**Kick-off: reducer unit for robot joints**

Small robot builders buy their servomotors from our dealers and ask for a strain wave (harmonic) gear reducer to go with them. They want one unit that bolts between motor and arm and carries the arm by itself. We plan 3,000 a year.

**Performance**
- Ratio 100:1. 178 N m at 2,000 r/min input and 70% efficiency, 433 N m at every start and stop, 841 N m in an emergency stop.
- Output bearing ratings: 13.5 kN dynamic, 22.5 kN static, 280 N m tilting moment.
- Lost motion under 90 arc seconds, measured at 4% of rated torque each way.
- 7,000 hours at rated load, in any attitude, in dusty workshops, without leaking grease.
- At most 155 mm across, 70 mm long and 3.6 kg.

**What it must fit**
- Frame: 113 H7 bore, twelve M6 threads on a 125 mm circle.
- Motor adapter: 90 H7 recess, 3.5 mm deep; twelve M5 screws on the same circle, midway between the M6.
- Motor shaft: 14 mm, key 5 x 5. It takes end thrust through an end screw, or a plate with four M4 screws on a 36 mm circle.
- Arm: 26 mm spigot, 10 mm long, eight M10 screws on a 55 mm circle. Its plate may cover our whole end.
- Adapter and arm plate have flat faces, and the adapter is drilled to clear the M6 heads. Customers supply O-rings (2 mm cord at the motor, 1.5 mm at the arm), a sealed motor shaft, class 12.9 screws, sealant for the arm's screws, brake and encoder.

Dealers fit the motor with hand tools, without disturbing the output bearing.

This is a middle-priced product: buyers compare prices, but won't accept a loose joint.

We have lathes, mills, presses, welding, sheet metal work, broaching, gear hobbing, and round and jig grinding. Suppliers cover castings, forgings, mouldings, sintered parts, heat treatment, plating and standard parts.

The designer's answer:

## What the ratings mean inside the unit

- Input torque at rated load: 178 / (100 × 0.7) = 2.5 N m. Input power is 533 W and output 373 W, so 160 W becomes heat.
- Force at the teeth, on a radius of about 41.4 mm: 4.3 kN rated, 10.5 kN repeated, 20.3 kN in an emergency stop.
- The flexible gear is bent twice per input turn: 2 × 2,000 × 60 × 7,000 = 1.7 thousand million times. It must stay below its endurance limit.
- 90 arc seconds at the teeth is 0.018 mm, and wind-up takes part of that.

## Fitting gear and arm bearing into 70 mm

| Choice | Taken | Alternative | Why it loses |
|---|---|---|---|
| Flexible gear | Cup, closed at the output end | Hat, with a flange turned outward | The hat bolts up outside its 81 mm barrel, with the output bearing outside that. The bearing must pass the 113 mm frame bore. The arm's screws also lie inside the barrel's diameter, where a cup's floor reaches them. |
| Output bearing | One row of crossed rollers, 17 mm long | Two thin ball bearings, 75 x 95 x 10 | At about 14 kN static each, 280 N m needs them 20 mm apart, so 30 mm long. The unit grows to 82 mm and gains about 0.9 kg, to 4.3 kg. |
| Fixed gear | One piece with the housing | Toothed ring screwed into a housing | It adds a joint that must carry 841 N m and stay centred. |
| Tooth form | Involute | Double arc | The arc shares load better, but needs a special hob. |

The flange is 138 mm across, enough for M6 heads on the 125 mm circle.

## Two teeth in two hundred

The cup has 200 teeth and the ring 202, so one cam turn sets the cup back two teeth: 100:1. The module is 0.4. The cam lifts and sinks the rim by 0.43 mm at the balls. Teeth then engage 0.58 mm on the long axis and clear by 0.28 mm on the short axis.

The bent cup flares from its floor, so the wave is larger at the mouth. On flanks that lean by 25° this asks for a taper of 0.43 / 38 × tan 25° = 0.0053. Each flank therefore tapers by 0.3°, to bear along its face. The ring's tips are rounded back 0.08 mm per flank, because load winds the cup up and entering teeth would strike them.

Flank gaps are about 0.002 mm at the bearing's rear edge and 0.01 mm toward the mouth. Backlash is 2 × 0.002 / 41.7 rad, or 20 arc seconds. With an estimated stiffness of 20.7 N m per arc minute, wind-up adds 2 × 0.04 × 178 / 20.7 = 0.69 arc minute, or 41 arc seconds. No machine holds such gaps unaided, so ring, cup and wave generator are gauged and paired.

## A cup that bends for its whole life

Barrel and floor are 0.5 mm thick; the rim is 0.79 mm under the tooth roots. The worst section is the floor just outside the boss fillet, at 27.5 mm radius. Shear there is T / (2π × 27.5² × 0.5): 182 MPa at 433 N m and 354 MPa at 841 N m. With an estimated 221 MPa of bending, the combined stress is √(221² + 3 × 182²) = 385 MPa, against an endurance limit near 500. At 841 N m it is 650 MPa, against a yield near 1,050.

The fatigue margin is 500 / 385 = 1.3 before shot peening, and it is the reason for 38 mm from balls to floor. With 29 mm the unit would be 9 mm shorter, but bending would rise to about 221 × 38 / 29 = 290 MPa and the margin would fall to 500 / 430 = 1.16. That is too small, as a broken cup drops the arm whatever the brake does. The floor is also shot peened, after turning and before the bore is ground. The bending is an estimate, so the margin must be proved by test.

Quenching a finished cup would move its radius by 0.02 to 0.04 mm, more than the flank gaps. So the thick forging is hardened to 38 HRC first. The bore is ground before the teeth are hobbed on it.

## Carrying 841 N m out of a thin floor

- Eight M8 screws at 35 N m give about 22 kN each. At a friction of 0.1 on a 20 mm radius they hold 350 N m.
- Four 5 mm dowels take the other 491 N m: 491 / (4 × 0.0175) = 7 kN each, against 17 kN in shear.
- A clamp ring spreads the screw load. Its spigot is pressed into cup and output ring and centres both.
- Frame: twelve M6 at 14 kN hold 12 × 14,000 × 0.1 × 0.0625 = 1,050 N m.
- Arm: eight M10 at 45 kN hold 990 N m.

## The wave generator

A bought flexible ball bearing, 59 x 80 x 12, is pressed on an oval cam. The press fit swells its inner ring, so it is bought with clearance C3 and paired to keep 0.005 to 0.015 mm. A flange on the cam stops the cage from backing out. The key transmits the motor's torque.

## The output bearing

Forty-two rollers, 6 mm across, lie crossed on an 81 mm circle. The inner ring is also the output flange, which saves a hub. The outer ring is split at the rollers so that they can be loaded.

The grinding relief and the land leave 3.8 mm of contact on the inner flank. Static rating: 44 × 0.948 × 42 × 3.8 × 6 × 0.707 = 28 kN. A tilt of 280 N m counts as 2 × 280 / 0.081 = 6.9 kN. It loads the worst of sixteen M4 screws with 2 × 280 / (16 × 0.052) = 0.67 kN, against 5 kN of preload.

A 75 x 90 x 6 lip seal and two O-rings close the unit's own joints. Its two ends stay open until the customer's adapter, sealed shaft and arm plate close them. The output face stands 1 mm beyond the seal boss, so a wide arm plate turns clear.

## Pieces and how they are made

| Piece | Material | Process | What it asks of the shape |
|---|---|---|---|
| Circular spline | Ductile iron | Sand cast, machined, broached, pilots ground | The 86 mm throat lets the broach pass the 84.2 mm roots |
| Flexspline | 42CrMo4, 38 HRC | Forged, hardened, turned, floor peened, ground, hobbed | Barrel below the tooth roots, for hob run-out |
| Cam | 42CrMo4 | Turned, oval milled, keyway broached | Oval and bore finished in one set-up |
| Clamp ring | C45 | Turned, drilled, spigot ground | Plain steps |
| Front and rear outer rings | 100Cr6 | Turned from tube (quenched and tempered for the front ring), drilled, raceway hardened, ground | Open half grooves; dowel holes finished as a pair |
| Output ring | 100Cr6 | Turned, drilled, raceway and seal land hardened, ground | Wheel relief in the V |

Bearing, rollers, seals, dowels and screws are bought.

## Building it and fitting a motor

1. Lay an O-ring and the output ring in the front outer ring. Load the rollers, press in the seam dowels, close with the rear ring and four M3 screws, then press in the seal.
2. Press in the cup's dowels, the cup and the clamp ring, and tighten the M8 screws.
3. Press the bearing on the cam. Squeeze the cup's rim and push the wave generator in.
4. Lay in the second O-ring, slide the housing over the cup and tighten the M4 screws crosswise while turning the cam.

A dealer draws the wave generator out, fixes it on the motor shaft and puts it back with the cam flush with the flange face. Meanwhile the cup's tips, on Ø83.1, still overlap the ring's, on Ø82.8, so the rim stays slightly oval and the cam's long axis must go back where it was. Lead-ins of 0.3 and 0.15 mm just cover the 0.43 mm wave. Behind the cam's hub, 18.5 mm is free for an end screw. No cables or hoses enter the unit; the customer's cables pass outside.

## Check against the brief

| Target | Verdict |
|---|---|
| 100:1 | Met |
| 178, 433 and 841 N m | To be tested. Joints hold by calculation, and the cup with a fatigue margin of 1.3 before peening; tooth life is unproved |
| 70% efficiency | To be tested, with the frame carrying off 160 W |
| 13.5 kN dynamic | To be tested |
| 22.5 kN static | To be tested. Rollers give 28 kN. A front ring of annealed tube may yield at a screw hole from about 16 kN if its spigot carries too little. So its tube is quenched and tempered, with twice the yield strength, for about 2 × 16 = 32 kN, and drills more slowly |
| 280 N m tilt | Met: 6.9 of 28 kN |
| Lost motion under 90 arc seconds | To be tested; 61 expected |
| 7,000 hours | To be tested; about 10,000 estimated for the flexible bearing |
| Dust, attitude, leaks | To be tested |
| 155 x 70 mm | Met: 138 x 69 |
| 3.6 kg | To be weighed: 3.4 estimated |
| Frame, motor and arm interfaces | Met. Frame: 113 h7 pilot, twelve 6.6 mm holes on 125 mm. Adapter: 90 h7 pilot, 3 mm high in the 3.5 mm recess, twelve M5 between those holes. Shaft: 14 H7 bore, 5 mm keyway, four M4 on 36 mm. Arm: 26 H6 bore, free for 14.5 mm against a 10 mm spigot, eight M10 on 55 mm |
| Motor fitting by dealers | To be tested |
| Middle price at 3,000 a year | Not costed |

Still open:
- A few ring teeth may bed in at 841 N m. Lost motion has 90 - 61 = 29 arc seconds in hand, or 0.006 mm at the teeth. The flank pressure must be worked out before release, and lost motion measured again after such a stop. If the teeth give more than that, the ring needs a harder iron.
- A full 22.5 kN at the output face would also tilt the bearing by 293 N m. Together that counts as 22.5 + 2 × 0.293 / 0.081 = 29.7 kN, over the rollers' 28 kN, so that rating holds only within about 10 mm of the roller plane, and the face is 13 mm away. The buyer has yet to be asked whether it must hold at the face, which would take a larger bearing.

Trade-offs I accept:
- The flanks bear hardest on their rear 2 mm.
- Paired parts mean that dealers exchange whole units.
- The clamp ring has only 1.8 mm outside its screw holes.
- The M3 screws sit close to the seal boss, so they need a slim bit.
- The gear can be driven backward, so the customer's brake is essential.

design.py (build123d, millimetres) builds the pieces and their assembly, and ends with product, the parts list, where each made piece names the folder of its shop programs. Its other words: bodies: what moves as one, the first standing still; joins: how the copies of a body hold; joints: a tree, each at 0 in the pose drawn; flexible: thin and springy; couples: gears, screws, belts and cables; order: each copy with the way it comes from, and how far; show: about six seconds of the product at work; stands: false if it is held, hung or bolted down; mounted: what a wall, door or bench holds; hosted: borne by the machine named in part_of; bends: pressed aside as the other moves; part_of: the larger machine; yearly: how many are made in a year; spec: the ratings, loads, sizes and flows of such a product; tolerances: datums, sizes and fits that matter, by piece.

FILE: design.py
"""Cup-type strain wave reducer unit, size 32, 100 to 1, with a crossed roller output bearing.

Every piece is built about the Z axis. Z = 0 is the front face of the mounting flange, +Z points to the output.
"""
import math

from build123d import *


# Threads: major diameter, pitch
M3, M4, M5, M8, M10 = (3, 0.5), (4, 0.7), (5, 0.8), (8, 1.25), (10, 1.5)
EDGE = 0.5  # chamfer on outer edges and lead-ins
FINE_EDGE = 0.3
BREAK = 0.2  # takes the burr off holes and O-ring grooves in the faces that are handled
QUENCH_R = 0.5  # inside corners of hardened rings
PILOT_R = 0.4  # blend at the foot of a pilot; the mating chamfer clears it
DRILL_POINT = 140

# Gearing. Each turn of the cam sets the cup back by two teeth: 200 / (200 - 202) = -100 to 1.
MODULE = 0.4
PRESSURE_ANGLE = 20
CUP_TEETH = 200
RING_TEETH = CUP_TEETH + 2
RATIO = CUP_TEETH / (CUP_TEETH - RING_TEETH)
WAVE = 0.43  # over the balls, the rim is lifted by this on the long axis and sinks by it on the short axis
CUP_SHIFT = 3.215  # profile shift, in modules; the teeth keep the size that the hob gives them
RING_SHIFT = 3.135  # leaves 0.002 at each flank at the bearing's rear edge and 0.01 toward the mouth, about 20 arc seconds of backlash
RING_TIP_D = 82.8  # over the balls, the teeth engage 0.6 deep on the long axis and clear by 0.3 on the short axis
RING_ROOT_D = 84.2  # tips and roots clear each other by 0.08 at least
# The load winds the cup up, and its teeth must still enter without striking the ring's tips. So these are rounded back on each flank.
RING_RELIEF, RING_RELIEF_H = 0.08, 0.14  # at the tip, and the height over which it fades
RING_RELIEF_D = RING_TIP_D + 2 * RING_RELIEF_H
# The bent cup flares from its diaphragm: the wave is 0.50 at the mouth and 0.34 at the teeth's rear end.
# So each flank tapers evenly toward the mouth, on a straight root, and bears along its face.
LEAD_ANGLE = 0.3  # of each flank to the axis
LEAD_Z = 10.5  # the teeth are thickest here; behind the bearing they are relieved at the same angle
# The tips fall toward the mouth, to clear the ring's roots, and toward the rear, to clear its tips.
CUP_FRONT_TIP_D, CUP_TIP_D, CUP_REAR_TIP_D = 82.9, 83.2, 82.7
TIP_TAPER_Z = 7  # where they are highest
TOOTH_EDGE = 0.8  # chamfer on the teeth's ends at the mouth, to below their roots; leads them into the ring
CUP_ROOT_D = MODULE * (CUP_TEETH - 2.5 + 2 * CUP_SHIFT)
OVERRUN = 0.1  # a tooth outline runs this far past the turned tips

# Circular spline, which is also the housing
FLANGE_D = 138
FLANGE_T = 12
FLANGE_PCD = 125
FLANGE_HOLES = 12  # clearance holes, with as many tapped holes between them
FLANGE_HOLE_D = 6.6  # ISO 273 medium, for M6 screws into the host's frame
FLANGE_THREAD = M5  # for the motor adapter
MOTOR_PILOT_D = 90  # h7, ground true to the teeth; centres the motor adapter
MOTOR_PILOT_H = 3
MOUTH_D = 85.5  # chamfer that leads into the teeth
FACE_GROOVE_ID = 102  # for the host's O-ring, 2 mm cord
FACE_GROOVE_OD = 107.5
FACE_GROOVE_DEPTH = 1.5
FRAME_PILOT_D = 113  # h7, centres the unit in the host's frame
FRAME_PILOT_END = 22
FRAME_LEAD_END = 24
BODY_D = 112
BODY_END = 43.5
RING_TEETH_END = 12.5
CHAMBER_D = 93  # grease chamber behind the teeth
CHAMBER_Z, CHAMBER_END = 16, 29
THROAT_D = 86  # least bore round the cup
THROAT_Z = 41
SPIGOT_D = 90  # centres the output bearing
SPIGOT_PLAY = 0.005  # ground true to the teeth, and matched to its recess
SPIGOT_H = 3

# Flexible bearing, 59 x 80 x 12, as it sits on the cam
FLEX_BORE = 59
FLEX_OD = 80
FLEX_INNER_W = 8.6
FLEX_OUTER_W = 12
FLEX_INNER_LAND_D = 63.4
FLEX_OUTER_LAND_D = 75.8
FLEX_EDGE = 0.15
BALL_D = 7
BALLS = 23
BALL_PCD = (FLEX_BORE + FLEX_OD) / 2
BALL_Z = FLEX_INNER_W / 2
BALL_START = 180
RACE_R = 0.51 * BALL_D
FLEX_PLAY = 0.01  # what the cam's fit leaves of the radial clearance C3; cam and bearing are gauged and paired for 0.005 to 0.015
CAGE_T = 3.6  # crown cage, snapped over the balls from behind
CAGE_FRONT = BALL_Z - 1.4
CAGE_BACK = BALL_Z + 5.2
POCKET_D = BALL_D + 0.3

# Cam
# The host's motor shaft centres the cam and takes its thrust both ways: between a shoulder and an end screw, or by a plate on the four tapped holes.
SHAFT_D = 14  # H7
KEY_W = 5  # JS9, DIN 6885 key 5 x 5
KEY_DEPTH = 2.3
CAM_HOLES = 4
CAM_PCD = 36
CAM_THREAD = M4
CAM_FIT = 0.02  # m6 on the oval's mean diameter; swells the inner race within the bearing's clearance, so the balls run without preload
CAM_SHOULDER_D = 62.4
CAM_GUARD_D = 69  # flange that keeps the cage in
CAM_GUARD_Z = CAGE_BACK + 0.5
CAM_W = 12
HUB_D = 25
HUB_END = 20

# Flexspline
CUP_HRC = 38  # the thick forging is quenched and tempered before any cut; no heat follows the hob
CUP_MOUTH = BALL_Z - FLEX_OUTER_W / 2
CUP_BORE = FLEX_OD  # H6
CUP_WALL = 0.5  # barrel and diaphragm; the diaphragm is shot peened before the bore is ground
CUP_TEETH_END = 12
CUP_RIM_END = 15  # the rim tapers into the barrel
CUP_FLOOR = 42.5  # inner face of the diaphragm; 38 behind the balls, to keep its bending low
CUP_CORNER_R = 2
BOSS_D = 52
BOSS_T = 3
BOSS_FILLET = 1.5
BOSS_END = CUP_FLOOR + BOSS_T
CENTRE_BORE = 26  # H6, in the cup and the output ring

# Dowels, ISO 8734. The holes of a joint are finished in line, with its two pieces screwed together, and the pin is tight in both.
DOWEL_OVER = 0.008  # m6
SEAT_UNDER = 0.01  # comes off the hole, for a press fit
VENT_UNDER = 1  # the hole runs on this much smaller: it lets the air out and a punch in, and its step stops the dowel

# Screws and dowels that carry the cup's torque into the output ring
# Class 12.9 at 35 N m, with thread locker: friction carries 350 N m even on oily faces. The dowels take the rest, 7 kN each, and shear at 17 kN.
CUP_SCREWS = 8
CUP_PCD = 40
CUP_SCREW_SPREAD = 25  # to each side of a dowel, which leaves 1.8 of metal between their holes
CUP_SCREW_L = 20
CUP_HOLE_D = 8.4  # ISO 273 fine, for M8
CUP_DOWELS = CUP_SCREWS // 2
CUP_DOWEL_PCD = 35
CUP_DOWEL_D, CUP_DOWEL_L, CUP_DOWEL_LEAD = 5, 16, 0.8
CUP_DOWEL_SEAT_D = CUP_DOWEL_D - SEAT_UNDER
CUP_DOWEL_DEPTH = 10  # in the output ring; the dowel ends 1 short of the screw heads, which keep it in
DOWEL_CLEAR_D = 5.2  # drilled, in the clamp ring

# Clamp ring
CLAMP_T = 4
CLAMP_FRONT = CUP_FLOOR - CLAMP_T
CLAMP_EDGE_R = 1  # where the diaphragm bends away from it
CLAMP_FIT = 0.015  # n5; the spigot is tight in the cup and in the output ring, and centres them without play
CLAMP_BORE = 20
CLAMP_END = BOSS_END + 6

# Outer rings of the crossed roller bearing
SEAM_Z = 53
OUTER_END = 60.5
BEARING_SCREWS = 16  # class 12.9 at 4 N m, with thread locker
BEARING_PCD = 104
BEARING_HOLE_D = 4.6
BEARING_SCREW_L = 25
BEARING_TAP_DEPTH, BEARING_DRILL_DEPTH = 10, 13
RECESS_DEPTH = SPIGOT_H + 0.5

# Rollers and raceways
ROLLER_PCD = 81
ROLLERS = 42  # a full set with 1.5 of play in all, each crossed to the last
ROLLER_D = 6  # picked by grade for a light preload
ROLLER_L = 5.8
VEE = ROLLER_D / math.sqrt(2)  # from a roller's centre to the apex of a groove
OUTER_LAND_D = 82.5
INNER_LAND_D = 79

# Sunk screws that keep the bearing closed
JOIN_SCREWS = 4
JOIN_START = 180 / BEARING_SCREWS
JOIN_SCREW_L = 12
JOIN_HOLE_D = 3.4
JOIN_SINK_D = 6
JOIN_SINK_DEPTH = 3.2

# Dowels across the seam. They keep the two raceways in line, and shear at 45 kN in all.
SEAM_DOWELS = 4
SEAM_DOWEL_START = JOIN_START + 180 / JOIN_SCREWS
SEAM_DOWEL_D, SEAM_DOWEL_L, SEAM_DOWEL_LEAD = 4, 12, 0.63
SEAM_DOWEL_SEAT_D = SEAM_DOWEL_D - SEAT_UNDER
SEAM_DOWEL_DEPTH = SEAM_DOWEL_L / 2  # in the front ring
SEAM_DOWEL_POSITION = 0.01  # diameter of the zone for each hole's axis, so that all four dowels go in at once

# Seals. The host closes both faces on its own O-rings, and seals the motor shaft and its screws in the output ring.
ORING_ID = 93
ORING_CORD = 1.5
ORING_GROOVE_W = 2.1
ORING_GROOVE_DEPTH = 1.15  # squeezes the cord by 23%
SEAL_ID = 75
SEAL_OD = 90
SEAL_W = 6  # a slim series for reducer bearings, narrower than DIN 3760
SEAL_BOSS_D = 96
SEAL_BOSS_END = 65
SEAL_FLOOR = SEAL_BOSS_END - SEAL_W - 0.3
SEAL_LEAD_L = 1.2  # 20 degree lead-in, on the shaft and in the bore
SEAL_LEAD = SEAL_LEAD_L * math.tan(math.radians(20))

# Output ring
OUTPUT_FACE = 66
OUTPUT_SHOULDER = 58
RELIEF_W = 1.1  # run-out for the grinding wheel at the bottom of the V
RELIEF_D = 72
OUTPUT_HOLES = 8  # M10, for the load
OUTPUT_PCD = 55
OUTPUT_TAP_DEPTH, OUTPUT_DRILL_DEPTH = 13, 16
OUTPUT_GROOVE_ID = 67.5  # for the host's O-ring, 1.5 mm cord
OUTPUT_GROOVE_OD = OUTPUT_GROOVE_ID + 2 * ORING_GROOVE_W

# Ratings. The unit is sold without motor, brake, encoder or cables.
RATED_TORQUE = 178  # N m at 2000 r/min
PEAK_TORQUE = 433  # N m, at start and stop
MOMENTARY_TORQUE = 841  # N m, in an emergency stop
EFFICIENCY = 0.7
BEARING_RATING = 13500  # N, dynamic, on the output bearing
STATIC_RATING = 22500  # N, on the output bearing
TILT_RATING = 280  # N m, on the output bearing


def polar(radius, angle):
    return radius * math.cos(math.radians(angle)), radius * math.sin(math.radians(angle))


def circle_angles(count, start=0):
    return [start + 360 * i / count for i in range(count)]


def half_tooth(d, teeth, shift):
    """Half the angle, in degrees, of an involute tooth (or a ring's tooth space) on the diameter d."""
    alpha = math.radians(PRESSURE_ANGLE)
    there = math.acos(MODULE * teeth * math.cos(alpha) / d)
    on_pitch_circle = (math.pi / 2 + 2 * shift * math.tan(alpha)) / teeth
    return math.degrees(on_pitch_circle + math.tan(alpha) - alpha - math.tan(there) + there)


def tooth_gap(z):
    """The gap behind the cup's first tooth at the height z, from its root out past the tips."""
    pitch, root, top = 360 / CUP_TEETH, CUP_ROOT_D, CUP_TIP_D + OVERRUN
    relief = math.degrees(abs(z - LEAD_Z) * math.tan(math.radians(LEAD_ANGLE)) / (MODULE * CUP_TEETH / 2))
    flank = [(d / 2, half_tooth(d, CUP_TEETH, CUP_SHIFT) - relief) for d in (root, (root + top) / 2, top)]
    near, far = [polar(r, half) for r, half in flank], [polar(r, pitch - half) for r, half in flank]
    return Face(Wire([Edge.make_three_point_arc(*near), Edge.make_line(near[-1], far[-1]), Edge.make_three_point_arc(*far[::-1]),
                      Edge.make_three_point_arc(far[0], polar(root / 2, pitch / 2), near[0])]))


def ring_space(d):
    """Half the angle, in degrees, of the ring's tooth space on the diameter d: an involute that flares over the relieved tips."""
    share = max(RING_RELIEF_D - d, 0) / (RING_RELIEF_D - RING_TIP_D)
    return half_tooth(d, RING_TEETH, RING_SHIFT) + math.degrees(RING_RELIEF * share ** 2 / (d / 2))


def ring_arcs():
    """The outline of the ring's tooth spaces as three-point arcs: relief and flank on each side, the root, and the way past the tip."""
    relief, flank = [[(d / 2, ring_space(d)) for d in (inner_d, (inner_d + outer_d) / 2, outer_d)]
                     for inner_d, outer_d in ((RING_TIP_D - OVERRUN, RING_RELIEF_D), (RING_RELIEF_D, RING_ROOT_D))]
    pitch, (tip_r, tip) = 360 / RING_TEETH, relief[0]
    rising = [[(r, -half) for r, half in arc] for arc in (relief, flank)]
    root = [rising[-1][-1], (RING_ROOT_D / 2, 0), flank[-1]]
    past_tip = [relief[0], (tip_r, pitch / 2), (tip_r, pitch - tip)]
    return [[polar(r, at + a) for r, a in arc] for at in circle_angles(RING_TEETH) for arc in (*rising, root, flank[::-1], relief[::-1], past_tip)]


def ring_sketch(z):
    outline = Wire([Edge.make_three_point_arc(*arc) for arc in ring_arcs()])
    with BuildSketch(Plane.XY.offset(z)) as gear:
        add(Face(outline))
    return gear.sketch


def oval(mean_d):
    """Half axes of a wave on a mean diameter; the long axis lies along X."""
    return mean_d / 2 + WAVE, mean_d / 2 - WAVE


def on_oval(mean_d, angle):
    a, b = oval(mean_d)
    return a * math.cos(math.radians(angle)), b * math.sin(math.radians(angle))


def corners(sketch, *points):
    """The vertices of a section that lie at the given (radius, z) points."""
    return [v for v in sketch.vertices() if any(math.dist((v.X, v.Y), p) < 1e-4 for p in points)]


def groove_section(inner_d, outer_d, face_z, depth):
    """A groove in a face, as (radius, z) corners; a positive depth goes toward +Z."""
    return [(inner_d / 2, face_z), (outer_d / 2, face_z), (outer_d / 2, face_z + depth), (inner_d / 2, face_z + depth)]


def core_d(thread):
    return thread[0] - thread[1]


def drill_circle(z, toward, pcd, angles, d, depth, sink=0.0, far_sink=0.0, tap_drill=None):
    """Holes on a circle, from the face at z toward +Z (1) or -Z (-1).
    sink, far_sink: chamfers at the mouth and at a through hole's far end. tap_drill: (diameter, depth) under a blind thread."""
    section = [(0, 0), (d / 2 + sink, 0), (d / 2, sink)] if sink else [(0, 0), (d / 2, 0)]
    section += [(d / 2, depth - far_sink), (d / 2 + far_sink, depth)] if far_sink else [(d / 2, depth)]
    if tap_drill:
        drill_r, drill_depth = tap_drill[0] / 2, tap_drill[1]
        section += [(drill_r, depth), (drill_r, drill_depth), (0, drill_depth + drill_r / math.tan(math.radians(DRILL_POINT / 2)))]
    else:
        section += [(0, depth)]
    with BuildPart(mode=Mode.PRIVATE) as hole:
        with BuildSketch(Plane.XZ):
            Polygon(*[(r, z + toward * h) for r, h in section][::toward], align=None)
        revolve(axis=Axis.Z)
    with Locations(*[polar(pcd / 2, a) for a in angles]):
        add(hole.part, mode=Mode.SUBTRACT)


FLANGE_HOLE_ANGLES = circle_angles(FLANGE_HOLES)
FLANGE_THREAD_ANGLES = circle_angles(FLANGE_HOLES, 180 / FLANGE_HOLES)
BEARING_ANGLES = circle_angles(BEARING_SCREWS)
JOIN_ANGLES = circle_angles(JOIN_SCREWS, JOIN_START)
CUP_DOWEL_ANGLES = circle_angles(CUP_DOWELS)
CUP_SCREW_ANGLES = [a + side * CUP_SCREW_SPREAD for a in CUP_DOWEL_ANGLES for side in (-1, 1)]
SEAM_DOWEL_ANGLES = circle_angles(SEAM_DOWELS, SEAM_DOWEL_START)
OUTPUT_ANGLES = circle_angles(OUTPUT_HOLES)
CAM_ANGLES = circle_angles(CAM_HOLES)
BALL_ANGLES = circle_angles(BALLS, BALL_START)
ROLLER_ANGLES = circle_angles(ROLLERS)


def make_circular_spline():
    pilot, flange, frame, body = MOTOR_PILOT_D / 2, FLANGE_D / 2, FRAME_PILOT_D / 2, BODY_D / 2
    spigot, spigot_end = (SPIGOT_D - SPIGOT_PLAY) / 2, BODY_END + SPIGOT_H
    with BuildPart() as ring:
        with BuildSketch(Plane.XZ) as section:
            Polygon((MOUTH_D / 2, -MOTOR_PILOT_H), (pilot, -MOTOR_PILOT_H), (pilot, 0), (flange, 0), (flange, FLANGE_T),
                    (frame, FLANGE_T), (frame, FRAME_PILOT_END), (body, FRAME_LEAD_END), (body, BODY_END),
                    (spigot, BODY_END), (spigot, spigot_end), (THROAT_D / 2, spigot_end), (THROAT_D / 2, THROAT_Z),
                    (CHAMBER_D / 2, CHAMBER_END), (CHAMBER_D / 2, CHAMBER_Z), (RING_TIP_D / 2, RING_TEETH_END),
                    (RING_TIP_D / 2, (MOUTH_D - RING_TIP_D) / 2 - MOTOR_PILOT_H), align=None)
            chamfer(corners(section, (pilot, -MOTOR_PILOT_H), (flange, 0), (flange, FLANGE_T)), EDGE)
            chamfer(corners(section, (body, BODY_END), (spigot, spigot_end), (THROAT_D / 2, spigot_end)), FINE_EDGE)
            fillet(corners(section, (pilot, 0), (frame, FLANGE_T), (spigot, BODY_END)), PILOT_R)
            Polygon(*groove_section(FACE_GROOVE_ID, FACE_GROOVE_OD, 0, FACE_GROOVE_DEPTH), align=None, mode=Mode.SUBTRACT)
            chamfer(corners(section, (FACE_GROOVE_ID / 2, 0), (FACE_GROOVE_OD / 2, 0)), BREAK)
        revolve(axis=Axis.Z)
        drill_circle(0, 1, FLANGE_PCD, FLANGE_HOLE_ANGLES, FLANGE_HOLE_D, FLANGE_T, BREAK, BREAK)
        drill_circle(0, 1, FLANGE_PCD, FLANGE_THREAD_ANGLES, FLANGE_THREAD[0], FLANGE_T, BREAK, BREAK)
        drill_circle(BODY_END, -1, BEARING_PCD, BEARING_ANGLES, M4[0], BEARING_TAP_DEPTH, FINE_EDGE, tap_drill=(core_d(M4), BEARING_DRILL_DEPTH))
        extrude(ring_sketch(-MOTOR_PILOT_H), CHAMBER_Z + MOTOR_PILOT_H, dir=(0, 0, 1), mode=Mode.SUBTRACT)
    return ring.part


def make_flexspline():
    """The cup in its free state, round. The wave generator stands WAVE into its bore on the long axis and springs the rim oval."""
    bore, barrel, tip, boss, centre = CUP_BORE / 2, CUP_BORE / 2 + CUP_WALL, CUP_TIP_D / 2, BOSS_D / 2, CENTRE_BORE / 2
    back, lip = CUP_FLOOR + CUP_WALL, CUP_FRONT_TIP_D / 2
    with BuildPart() as gap:
        for z in (CUP_MOUTH, LEAD_Z, CUP_RIM_END):
            with BuildSketch(Plane.XY.offset(z)):
                add(tooth_gap(z))
        loft(ruled=True)
    with BuildPart() as cup:
        with BuildSketch(Plane.XZ) as section:
            Polygon((bore, CUP_MOUTH), (lip, CUP_MOUTH), (tip, TIP_TAPER_Z), (CUP_REAR_TIP_D / 2, CUP_TEETH_END), (barrel, CUP_RIM_END),
                    (barrel, back), (boss, back), (boss, BOSS_END), (centre, BOSS_END), (centre, CUP_FLOOR), (bore, CUP_FLOOR), align=None)
            fillet(corners(section, (bore, CUP_FLOOR)), CUP_CORNER_R)
            fillet(corners(section, (barrel, back)), CUP_CORNER_R + CUP_WALL)
            fillet(corners(section, (boss, back)), BOSS_FILLET)
            chamfer(corners(section, (lip, CUP_MOUTH)), TOOTH_EDGE)
            chamfer(corners(section, (bore, CUP_MOUTH), (boss, BOSS_END)), FINE_EDGE)
            chamfer(corners(section, (centre, CUP_FLOOR)), EDGE)
        revolve(axis=Axis.Z)
        drill_circle(BOSS_END, -1, CUP_PCD, CUP_SCREW_ANGLES, CUP_HOLE_D, BOSS_T)
        drill_circle(BOSS_END, -1, CUP_DOWEL_PCD, CUP_DOWEL_ANGLES, CUP_DOWEL_SEAT_D, BOSS_T, FINE_EDGE)
        with PolarLocations(0, CUP_TEETH):
            add(gap.part, mode=Mode.SUBTRACT)
    return cup.part


def make_cam():
    shoulder, guard, hub, bore = CAM_SHOULDER_D / 2, CAM_GUARD_D / 2, HUB_D / 2, SHAFT_D / 2
    with BuildPart() as cam:
        for z, lead_in in ((0, EDGE), (EDGE, 0), (FLEX_INNER_W, 0)):
            with BuildSketch(Plane.XY.offset(z)):
                Ellipse(*oval(FLEX_BORE + CAM_FIT - 2 * lead_in))
        loft(ruled=True)
        with BuildSketch(Plane.XZ) as section:
            Polygon((0, FLEX_INNER_W), (shoulder, FLEX_INNER_W), (shoulder, CAM_GUARD_Z), (guard, CAM_GUARD_Z), (guard, CAM_W),
                    (hub, CAM_W), (hub, HUB_END), (0, HUB_END), align=None)
            chamfer(corners(section, (guard, CAM_W), (hub, HUB_END)), EDGE)
        revolve(axis=Axis.Z)
        with Locations(Plane.XY.reverse()):
            CounterSinkHole(bore, bore + FINE_EDGE, HUB_END, counter_sink_angle=90)
        drill_circle(0, 1, CAM_PCD, CAM_ANGLES, CAM_THREAD[0], CAM_W, EDGE)
        with BuildSketch():
            Rectangle(KEY_W, bore + KEY_DEPTH, align=(Align.CENTER, Align.MIN))
        extrude(amount=HUB_END, mode=Mode.SUBTRACT)
    return cam.part


def make_clamp_ring():
    rim, spigot, bore = BOSS_D / 2, (CENTRE_BORE + CLAMP_FIT) / 2, CLAMP_BORE / 2
    with BuildPart() as clamp:
        with BuildSketch(Plane.XZ) as section:
            Polygon((bore, CLAMP_FRONT), (rim, CLAMP_FRONT), (rim, CUP_FLOOR), (spigot, CUP_FLOOR), (spigot, CLAMP_END), (bore, CLAMP_END), align=None)
            fillet(corners(section, (rim, CUP_FLOOR)), CLAMP_EDGE_R)
            fillet(corners(section, (spigot, CUP_FLOOR)), PILOT_R)
            chamfer(corners(section, (spigot, CLAMP_END), (bore, CLAMP_END)), EDGE)
            chamfer(corners(section, (bore, CLAMP_FRONT)), FINE_EDGE)
        revolve(axis=Axis.Z)
        drill_circle(CLAMP_FRONT, 1, CUP_PCD, CUP_SCREW_ANGLES, CUP_HOLE_D, CLAMP_T)
        drill_circle(CLAMP_FRONT, 1, CUP_DOWEL_PCD, CUP_DOWEL_ANGLES, DOWEL_CLEAR_D, CLAMP_T)
    return clamp.part


def make_front_outer_ring():
    body, land, apex, recess, floor = BODY_D / 2, OUTER_LAND_D / 2, ROLLER_PCD / 2 + VEE, SPIGOT_D / 2, BODY_END + RECESS_DEPTH
    with BuildPart() as ring:
        with BuildSketch(Plane.XZ) as section:
            Polygon((recess, BODY_END), (body, BODY_END), (body, SEAM_Z), (apex, SEAM_Z), (land, SEAM_Z - apex + land), (land, floor), (recess, floor), align=None)
            chamfer(corners(section, (body, BODY_END), (body, SEAM_Z)), FINE_EDGE)
            chamfer(corners(section, (recess, BODY_END)), EDGE)
            fillet(corners(section, (recess, floor)), QUENCH_R)
            Polygon(*groove_section(ORING_ID, ORING_ID + 2 * ORING_GROOVE_W, BODY_END, ORING_GROOVE_DEPTH), align=None, mode=Mode.SUBTRACT)
            Polygon(*groove_section(ORING_ID, ORING_ID + 2 * ORING_GROOVE_W, SEAM_Z - ORING_GROOVE_DEPTH, ORING_GROOVE_DEPTH), align=None, mode=Mode.SUBTRACT)
        revolve(axis=Axis.Z)
        drill_circle(SEAM_Z, -1, BEARING_PCD, BEARING_ANGLES, BEARING_HOLE_D, SEAM_Z - BODY_END)
        drill_circle(SEAM_Z, -1, BEARING_PCD, JOIN_ANGLES, M3[0], SEAM_Z - BODY_END, FINE_EDGE)
        drill_circle(SEAM_Z, -1, BEARING_PCD, SEAM_DOWEL_ANGLES, SEAM_DOWEL_SEAT_D, SEAM_DOWEL_DEPTH, FINE_EDGE)
        drill_circle(SEAM_Z, -1, BEARING_PCD, SEAM_DOWEL_ANGLES, SEAM_DOWEL_D - VENT_UNDER, SEAM_Z - BODY_END)
    return ring.part


def make_rear_outer_ring():
    body, land, apex, boss, seat = BODY_D / 2, OUTER_LAND_D / 2, ROLLER_PCD / 2 + VEE, SEAL_BOSS_D / 2, SEAL_OD / 2
    with BuildPart() as ring:
        with BuildSketch(Plane.XZ) as section:
            Polygon((apex, SEAM_Z), (body, SEAM_Z), (body, OUTER_END), (boss, OUTER_END), (boss, SEAL_BOSS_END),
                    (seat + SEAL_LEAD, SEAL_BOSS_END), (seat, SEAL_BOSS_END - SEAL_LEAD_L), (seat, SEAL_FLOOR),
                    (land, SEAL_FLOOR), (land, SEAM_Z + apex - land), align=None)
            chamfer(corners(section, (body, SEAM_Z), (body, OUTER_END), (boss, SEAL_BOSS_END)), FINE_EDGE)
            fillet(corners(section, (boss, OUTER_END), (seat, SEAL_FLOOR)), QUENCH_R)
        revolve(axis=Axis.Z)
        drill_circle(OUTER_END, -1, BEARING_PCD, BEARING_ANGLES, BEARING_HOLE_D, OUTER_END - SEAM_Z)
        drill_circle(OUTER_END, -1, BEARING_PCD, JOIN_ANGLES, JOIN_HOLE_D, OUTER_END - SEAM_Z)
        drill_circle(OUTER_END, -1, BEARING_PCD, JOIN_ANGLES, JOIN_SINK_D, JOIN_SINK_DEPTH)
        drill_circle(SEAM_Z, 1, BEARING_PCD, SEAM_DOWEL_ANGLES, SEAM_DOWEL_SEAT_D, OUTER_END - SEAM_Z, FINE_EDGE)
    return ring.part


def make_output_ring():
    land, apex, seal, bore = INNER_LAND_D / 2, ROLLER_PCD / 2 - VEE, SEAL_ID / 2, CENTRE_BORE / 2
    with BuildPart() as ring:
        with BuildSketch(Plane.XZ) as section:
            Polygon((bore, BOSS_END), (land, BOSS_END),
                    (land, SEAM_Z - land + apex), (apex, SEAM_Z), (land, SEAM_Z + land - apex), (land, OUTPUT_SHOULDER), (seal, OUTPUT_SHOULDER),
                    (seal, OUTPUT_FACE - SEAL_LEAD_L), (seal - SEAL_LEAD, OUTPUT_FACE), (bore, OUTPUT_FACE), align=None)
            chamfer(corners(section, (bore, BOSS_END), (bore, OUTPUT_FACE), (land, BOSS_END)), EDGE)
            fillet(corners(section, (seal, OUTPUT_SHOULDER)), QUENCH_R)
            Polygon(*groove_section(RELIEF_D, INNER_LAND_D, SEAM_Z - RELIEF_W / 2, RELIEF_W), align=None, mode=Mode.SUBTRACT)
            Polygon(*groove_section(OUTPUT_GROOVE_ID, OUTPUT_GROOVE_OD, OUTPUT_FACE - ORING_GROOVE_DEPTH, ORING_GROOVE_DEPTH), align=None, mode=Mode.SUBTRACT)
            chamfer(corners(section, (OUTPUT_GROOVE_ID / 2, OUTPUT_FACE), (OUTPUT_GROOVE_OD / 2, OUTPUT_FACE)), BREAK)
        revolve(axis=Axis.Z)
        drill_circle(BOSS_END, 1, CUP_PCD, CUP_SCREW_ANGLES, M8[0], OUTPUT_FACE - BOSS_END, FINE_EDGE, BREAK)
        drill_circle(BOSS_END, 1, CUP_DOWEL_PCD, CUP_DOWEL_ANGLES, CUP_DOWEL_SEAT_D, CUP_DOWEL_DEPTH, FINE_EDGE)
        drill_circle(BOSS_END, 1, CUP_DOWEL_PCD, CUP_DOWEL_ANGLES, CUP_DOWEL_D - VENT_UNDER, OUTPUT_FACE - BOSS_END, far_sink=BREAK)
        drill_circle(OUTPUT_FACE, -1, OUTPUT_PCD, OUTPUT_ANGLES, M10[0], OUTPUT_TAP_DEPTH, FINE_EDGE, tap_drill=(core_d(M10), OUTPUT_DRILL_DEPTH))
    return ring.part


# Bought parts


def flexible_ring(inner_d, outer_d, width):
    """A race of the flexible bearing, sprung oval, with the groove whose bottom the balls run on."""
    middle = (inner_d + outer_d) / 4 - BALL_PCD / 2
    groove_centre = math.copysign(RACE_R - BALL_D / 2 - FLEX_PLAY / 4, -middle)
    with BuildPart() as ring:
        with BuildLine(Plane.XY.offset(BALL_Z)) as track:
            EllipticalCenterArc((0, 0), *oval(BALL_PCD), 0, arc_size=360)
        with BuildSketch(Plane(track.line @ 0, x_dir=(1, 0, 0), z_dir=(0, 1, 0))) as section:
            with Locations((middle, 0)):
                Rectangle((outer_d - inner_d) / 2, width)
            chamfer(section.vertices(), FLEX_EDGE)
            with Locations((groove_centre, 0)):
                Circle(RACE_R, mode=Mode.SUBTRACT)
        sweep(path=track.line)
    return ring.part


def make_flexible_inner_ring():
    return flexible_ring(FLEX_BORE, FLEX_INNER_LAND_D, FLEX_INNER_W)


def make_flexible_outer_ring():
    return flexible_ring(FLEX_OUTER_LAND_D, FLEX_OD, FLEX_OUTER_W)


def make_ball():
    with BuildPart() as ball:
        Sphere(BALL_D / 2)
    return ball.part


def make_cage():
    with BuildPart() as cage:
        with BuildSketch(Plane.XY.offset(CAGE_FRONT)):
            Circle(BALL_PCD / 2 + CAGE_T / 2)
            Circle(BALL_PCD / 2 - CAGE_T / 2, mode=Mode.SUBTRACT)
        extrude(amount=CAGE_BACK - CAGE_FRONT)
        with Locations(*[Location((*on_oval(BALL_PCD, a), BALL_Z), (0, 0, a)) for a in BALL_ANGLES]):
            Cylinder(POCKET_D / 2, BALL_D, rotation=(0, 90, 0), mode=Mode.SUBTRACT)
    return cage.part


def make_roller():
    with BuildPart() as roller:
        Cylinder(ROLLER_D / 2, ROLLER_L)
        chamfer(roller.edges().filter_by(GeomType.CIRCLE), FINE_EDGE)
    return roller.part


def make_lip_seal():
    """Air side on z = 0; the sprung lip faces the grease at +Z."""
    shaft, room, w = SEAL_ID / 2, (SEAL_OD - SEAL_ID) / 2, SEAL_W
    case = [(0.93, 0), (1, 0.1), (1, 0.9), (0.93, 1), (0.76, 1), (0.72, 0.95), (0.72, 0.28)]
    lip = [(0.3, 0.28), (0.25, 0.42), (0.3, 0.56), (0.3, 0.76), (0.36, 0.8), (0.36, 0.88), (0.3, 0.95), (0.23, 0.95), (0, 0.72), (0.2, 0.28), (0.22, 0)]
    with BuildPart() as seal:
        with BuildSketch(Plane.XZ):
            Polygon(*[(shaft + a * room, b * w) for a, b in case], *[(shaft + a * w, b * w) for a, b in lip], align=None)
            with Locations((shaft + 0.34 * w, 0.66 * w)):
                Circle(0.07 * w)  # garter spring
        revolve(axis=Axis.Z)
    return seal.part


def make_o_ring():
    with BuildPart() as ring:
        Torus((ORING_ID + ORING_CORD) / 2, ORING_CORD / 2)
    return ring.part


def dowel(d, length, lead):
    """ISO 8734: the 15 degree lead stands on z = 0."""
    r = (d + DOWEL_OVER) / 2
    nose = r - lead * math.tan(math.radians(15))
    with BuildPart() as pin:
        with BuildSketch(Plane.XZ) as section:
            Polygon((0, 0), (nose, 0), (r, lead), (r, length), (0, length), align=None)
            fillet(corners(section, (r, length)), 0.08 * d)
        revolve(axis=Axis.Z)
    return pin.part


def make_cup_dowel():
    return dowel(CUP_DOWEL_D, CUP_DOWEL_L, CUP_DOWEL_LEAD)


def make_seam_dowel():
    return dowel(SEAM_DOWEL_D, SEAM_DOWEL_L, SEAM_DOWEL_LEAD)


def cap_screw(thread, length, head_d, key):
    """ISO 4762: the head stands on z = 0, the shank points to -Z."""
    d, pitch = thread
    with BuildPart() as screw:
        Cylinder(head_d / 2, d, align=(Align.CENTER, Align.CENTER, Align.MIN))
        Cylinder(d / 2, length, align=(Align.CENTER, Align.CENTER, Align.MAX))
        chamfer(screw.edges().sort_by(Axis.Z)[-1], 0.1 * d)
        chamfer(screw.edges().sort_by(Axis.Z)[0], pitch / 2)
        with BuildSketch(Plane.XY.offset(d)):
            RegularPolygon(key / 2, 6, major_radius=False)
        extrude(amount=-0.55 * d, mode=Mode.SUBTRACT)
    return screw.part


def make_bearing_screw():
    return cap_screw(M4, BEARING_SCREW_L, 7, 3)


def make_joining_screw():
    return cap_screw(M3, JOIN_SCREW_L, 5.5, 2.5)


def make_cup_screw():
    return cap_screw(M8, CUP_SCREW_L, 13, 6)


AXIS_HEIGHT = FLANGE_D / 2
UNIT = Location((0, 0, AXIS_HEIGHT), (-90, 0, 0))
FLIP = Rot(180, 0, 0)


def on_circle(pcd, angle, z):
    return UNIT * Rot(0, 0, angle) * Pos(pcd / 2, 0, z)


if __name__ == "__main__":
    ball, roller, o_ring, cup_dowel, seam_dowel = make_ball(), make_roller(), make_o_ring(), make_cup_dowel(), make_seam_dowel()
    bearing_screw, joining_screw, cup_screw = make_bearing_screw(), make_joining_screw(), make_cup_screw()
    assembly = Compound(children=[
        UNIT * make_circular_spline(),  # Circular spline-1
        UNIT * make_flexspline(),  # Flexspline-1
        UNIT * make_cam(),  # Cam-1
        UNIT * make_clamp_ring(),  # Clamp ring-1
        UNIT * make_front_outer_ring(),  # Front outer ring-1
        UNIT * make_rear_outer_ring(),  # Rear outer ring-1
        UNIT * make_output_ring(),  # Output ring-1
        UNIT * make_flexible_inner_ring(),  # Flexible inner ring-1
        UNIT * make_flexible_outer_ring(),  # Flexible outer ring-1
        UNIT * make_cage(),  # Ball cage-1
        *[UNIT * Pos(*on_oval(BALL_PCD, a), BALL_Z) * ball for a in BALL_ANGLES],  # Ball
        *[on_circle(ROLLER_PCD, a, SEAM_Z) * Rot(0, 45 * (-1) ** i, 0) * roller for i, a in enumerate(ROLLER_ANGLES)],  # Roller
        UNIT * Pos(0, 0, SEAL_FLOOR + SEAL_W) * FLIP * make_lip_seal(),  # Lip seal-1
        UNIT * Pos(0, 0, BODY_END + ORING_GROOVE_DEPTH / 2) * o_ring,  # O-ring-1
        UNIT * Pos(0, 0, SEAM_Z - ORING_GROOVE_DEPTH / 2) * o_ring,  # O-ring-2
        *[on_circle(CUP_DOWEL_PCD, a, BOSS_END + CUP_DOWEL_DEPTH) * FLIP * cup_dowel for a in CUP_DOWEL_ANGLES],  # Dowel
        *[on_circle(BEARING_PCD, a, SEAM_Z - SEAM_DOWEL_DEPTH) * seam_dowel for a in SEAM_DOWEL_ANGLES],  # Seam dowel
        *[on_circle(CUP_PCD, a, CLAMP_FRONT) * FLIP * cup_screw for a in CUP_SCREW_ANGLES],  # Cup screw
        *[on_circle(BEARING_PCD, a, OUTER_END) * bearing_screw for a in BEARING_ANGLES],  # Bearing screw
        *[on_circle(BEARING_PCD, a, OUTER_END - JOIN_SINK_DEPTH) * joining_screw for a in JOIN_ANGLES],  # Joining screw
    ])


def copies(name, count):
    return [f"{name}-{i + 1}" for i in range(count)]


def roller_way(angle):
    """A roller slides in along the front ring's cone, from behind and outside."""
    x, y = polar(1, angle)
    return [x, 1, -y]


def turned(turns):
    """The cam after so many turns, the outer race with the cup, and the balls and rollers as they roll along between their races."""
    cam = 360 * turns
    ball_slant, roller_slant = BALL_D / BALL_PCD, ROLLER_D / math.sqrt(2) / ROLLER_PCD
    return {"input": cam,
            "race turn": cam / RATIO,
            "ball orbit": (cam * (1 - ball_slant) + cam / RATIO * (1 + ball_slant)) / 2,
            "roller orbit": cam / RATIO * (1 - roller_slant) / 2}


def seam_dowel_holes(z):
    return {"features": [{"at": [*polar(BEARING_PCD / 2, a), z], "size": "H6", "position": SEAM_DOWEL_POSITION} for a in SEAM_DOWEL_ANGLES]}


FRONT, REAR = [0, -1, 0], [0, 1, 0]
BRIGHT = "#b9c1ce bright steel"
FLEX_BEARING = f"flexible ball bearing {FLEX_BORE} x {FLEX_OD} x {FLEX_OUTER_W}, {BALLS} balls, radial clearance C3"
FLEX_RACES = ["Flexible inner ring-1", "Flexible outer ring-1"]
BALL_SET = ["Ball cage-1", *copies("Ball", BALLS)]
CUP_PINS, SEAM_PINS = copies("Dowel", CUP_DOWELS), copies("Seam dowel", SEAM_DOWELS)
HARD_PIN = {"material": "hardened steel, 60 HRC", "finish": "ground steel"}

product = {
    "name": "Strain wave reducer unit, cup type, size 32, 100 to 1",
    "yearly": 3000,
    "part_of": "robot joint",
    "stands": False,
    "mounted": ["Circular spline-1"],
    "pieces": {
        "Circular spline": {"folder": "circular_spline", "material": "ductile iron", "finish": BRIGHT},  # pearlitic, EN-GJS-700-2
        "Flexspline": {"folder": "flexspline", "material": "alloy steel 42CrMo4", "finish": BRIGHT, "flexible": True},
        "Cam": {"folder": "cam", "material": "alloy steel 42CrMo4", "finish": BRIGHT},
        "Clamp ring": {"folder": "clamp_ring", "material": "steel C45", "finish": BRIGHT},
        "Front outer ring": {"folder": "front_outer_ring", "material": "bearing steel 100Cr6+QT", "finish": "blackened steel"},  # tube quenched and tempered
        "Rear outer ring": {"folder": "rear_outer_ring", "material": "bearing steel 100Cr6", "finish": "blackened steel"},
        "Output ring": {"folder": "output_ring", "material": "bearing steel 100Cr6", "finish": "ground steel"},
        "Flexible inner ring": {"bought": FLEX_BEARING, "material": "bearing steel", "finish": BRIGHT, "grams": 27},
        "Flexible outer ring": {"bought": FLEX_BEARING, "material": "bearing steel", "finish": BRIGHT, "grams": 46},
        "Ball cage": {"bought": FLEX_BEARING, "material": "PA6-GF30", "finish": "black plastic", "grams": 3.5},
        "Ball": {"bought": FLEX_BEARING, "material": "bearing steel", "finish": "chrome", "grams": 1.4},
        "Roller": {"bought": f"cylindrical bearing roller {ROLLER_D} x {ROLLER_L}, hardened", "material": "bearing steel", "finish": "ground steel", "grams": 1.3},
        "Lip seal": {"bought": f"rotary shaft seal {SEAL_ID} x {SEAL_OD} x {SEAL_W}, type A, nbr", "material": "rubber", "finish": "black rubber", "grams": 18},
        "O-ring": {"bought": f"ORING {ORING_ID}x{ORING_CORD}", "material": "rubber NBR"},
        "Dowel": {"bought": f"hardened dowel pin {CUP_DOWEL_D} m6 x {CUP_DOWEL_L}, steel, ISO 8734", **HARD_PIN, "grams": 2.47},
        "Seam dowel": {"bought": f"hardened dowel pin {SEAM_DOWEL_D} m6 x {SEAM_DOWEL_L}, steel, ISO 8734", **HARD_PIN, "grams": 1.18},
        "Cup screw": {"bought": f"ISO4762 M8x{CUP_SCREW_L}", "finish": "blackened steel"},
        "Bearing screw": {"bought": f"ISO4762 M4x{BEARING_SCREW_L}", "finish": "zinc steel"},  # zinc flake
        "Joining screw": {"bought": f"ISO4762 M3x{JOIN_SCREW_L}", "finish": "blackened steel"},
    },
    "bodies": {
        "housing": ["Circular spline-1"],
        "output": ["Output ring-1", "Flexspline-1", "Clamp ring-1", *CUP_PINS, *copies("Cup screw", CUP_SCREWS)],
        "wave generator": ["Cam-1", "Flexible inner ring-1"],
        "outer race": ["Flexible outer ring-1"],
        "ball set": BALL_SET,
        "roller set": copies("Roller", ROLLERS),
    },
    "joins": [
        ["Flexible inner ring-1", "Cam-1", "press"],
        ["Lip seal-1", "Rear outer ring-1", "press"],
        *[[piece, seat, "press"] for piece in ("Clamp ring-1", *CUP_PINS) for seat in ("Output ring-1", "Flexspline-1")],
        *[[pin, seat, "press"] for pin in SEAM_PINS for seat in ("Front outer ring-1", "Rear outer ring-1")],
    ],
    # The outer rings are screwed together, their dowel holes are jig ground in line through both, and they are marked and stay a pair.
    "tolerances": {"Front outer ring": seam_dowel_holes(SEAM_Z - SEAM_DOWEL_DEPTH / 2), "Rear outer ring": seam_dowel_holes(SEAM_Z + SEAM_DOWEL_DEPTH / 2)},
    "joints": [
        {"name": "input", "type": "hinge", "on": "housing", "moves": "wave generator", "at": [0, BALL_Z, AXIS_HEIGHT], "axis": REAR, "hosted": True},
        {"name": "output", "type": "hinge", "on": "housing", "moves": "output", "at": [0, SEAM_Z, AXIS_HEIGHT], "axis": REAR},
        {"name": "race turn", "type": "hinge", "on": "housing", "moves": "outer race", "at": [0, BALL_Z, AXIS_HEIGHT], "axis": REAR},
        {"name": "ball orbit", "type": "hinge", "on": "housing", "moves": "ball set", "at": [0, BALL_Z, AXIS_HEIGHT], "axis": REAR},
        {"name": "roller orbit", "type": "hinge", "on": "housing", "moves": "roller set", "at": [0, SEAM_Z, AXIS_HEIGHT], "axis": REAR},
    ],
    # The cam, through its bearing, rolls the cup's 200 teeth round the 202 of the fixed circular spline.
    "couples": [{"follows": "output", "drive": "input", "ratio": 1 / RATIO, "between": ["Flexspline-1", "Cam-1"]}],
    "bends": [["Flexspline-1", "Flexible outer ring-1"], ["Flexspline-1", "Circular spline-1"]],
    # About 50 g of grease goes into the rollers, the teeth and the cup, and is left out
    "order": [
        {"put": ["Front outer ring-1"]},
        {"put": ["O-ring-2"], "from": REAR, "travel": 10},
        {"put": ["Output ring-1"], "from": REAR, "travel": 20},
        *[{"put": [name], "from": roller_way(a), "travel": 20} for name, a in zip(copies("Roller", ROLLERS), ROLLER_ANGLES)],
        {"put": SEAM_PINS, "from": REAR, "travel": 20},
        {"put": ["Rear outer ring-1"], "from": REAR, "travel": 20},
        {"put": copies("Joining screw", JOIN_SCREWS), "from": REAR, "travel": 25},
        {"put": ["Lip seal-1"], "from": REAR, "travel": 15},  # over a thin fitting sleeve
        {"put": CUP_PINS, "from": FRONT, "travel": 20},
        {"put": ["Flexspline-1"], "from": FRONT, "travel": 20},  # pressed on its dowels by a ram on the boss
        {"put": ["Clamp ring-1"], "from": FRONT, "travel": 59},
        {"put": copies("Cup screw", CUP_SCREWS), "from": FRONT, "travel": 64},
        # The bearing comes round and is sprung oval by the cam's lead-in; it is drawn oval throughout
        {"group": "wave generator", "steps": [{"put": ["Cam-1"]}, {"put": FLEX_RACES + BALL_SET, "from": FRONT, "travel": 15}]},
        {"put": ["@wave generator"], "from": FRONT, "travel": 30},  # on an arbor, while a gripper squeezes the bare rim across the short axis
        {"put": ["O-ring-1"], "from": FRONT, "travel": 54},
        # The rim now has its full wave, so its 200 teeth slide into the 202. Ring, cup and wave generator are gauged and paired beforehand.
        {"put": ["Circular spline-1"], "from": FRONT, "travel": 54},
        {"put": copies("Bearing screw", BEARING_SCREWS), "from": REAR, "travel": 35},  # crosswise, while the cam is turned slowly
    ],
    "show": [
        {"move": turned(1), "seconds": 1.5},
        {"move": turned(4), "seconds": 1.5},
        {"move": turned(50), "seconds": 3},
    ],
    "spec": {
        "size": [FLANGE_D, OUTPUT_FACE + MOTOR_PILOT_H, FLANGE_D],
        "grams": 3400,
        "mates": [["Circular spline-1", f"PCD {FLANGE_PCD}"], ["Output ring-1", f"PCD {OUTPUT_PCD}"], ["Cam-1", f"PCD {CAM_PCD}"]],
        "work": [{"drive": "input", "by": "motor", "out": "output", "travel": 360 / -RATIO, "newtons": 1000 * RATED_TORQUE,
                  "rated": 1000 * RATED_TORQUE / -RATIO / EFFICIENCY}],
        "loads": [{"joint": "output", "newton_metres": PEAK_TORQUE},
                  {"joint": "output", "newton_metres": MOMENTARY_TORQUE},
                  # the tilting moment, as a pull on one of the load's screws
                  {"on": "Output ring-1", "newtons": round(1000 * TILT_RATING / (OUTPUT_PCD / 2)), "way": REAR, "at": [OUTPUT_PCD / 2, OUTPUT_FACE, AXIS_HEIGHT]},
                  *[{"on": "Output ring-1", "newtons": rating, "way": [0, 0, -1], "at": [0, OUTPUT_FACE, AXIS_HEIGHT]}
                    for rating in (BEARING_RATING, STATIC_RATING)]],
    },
}
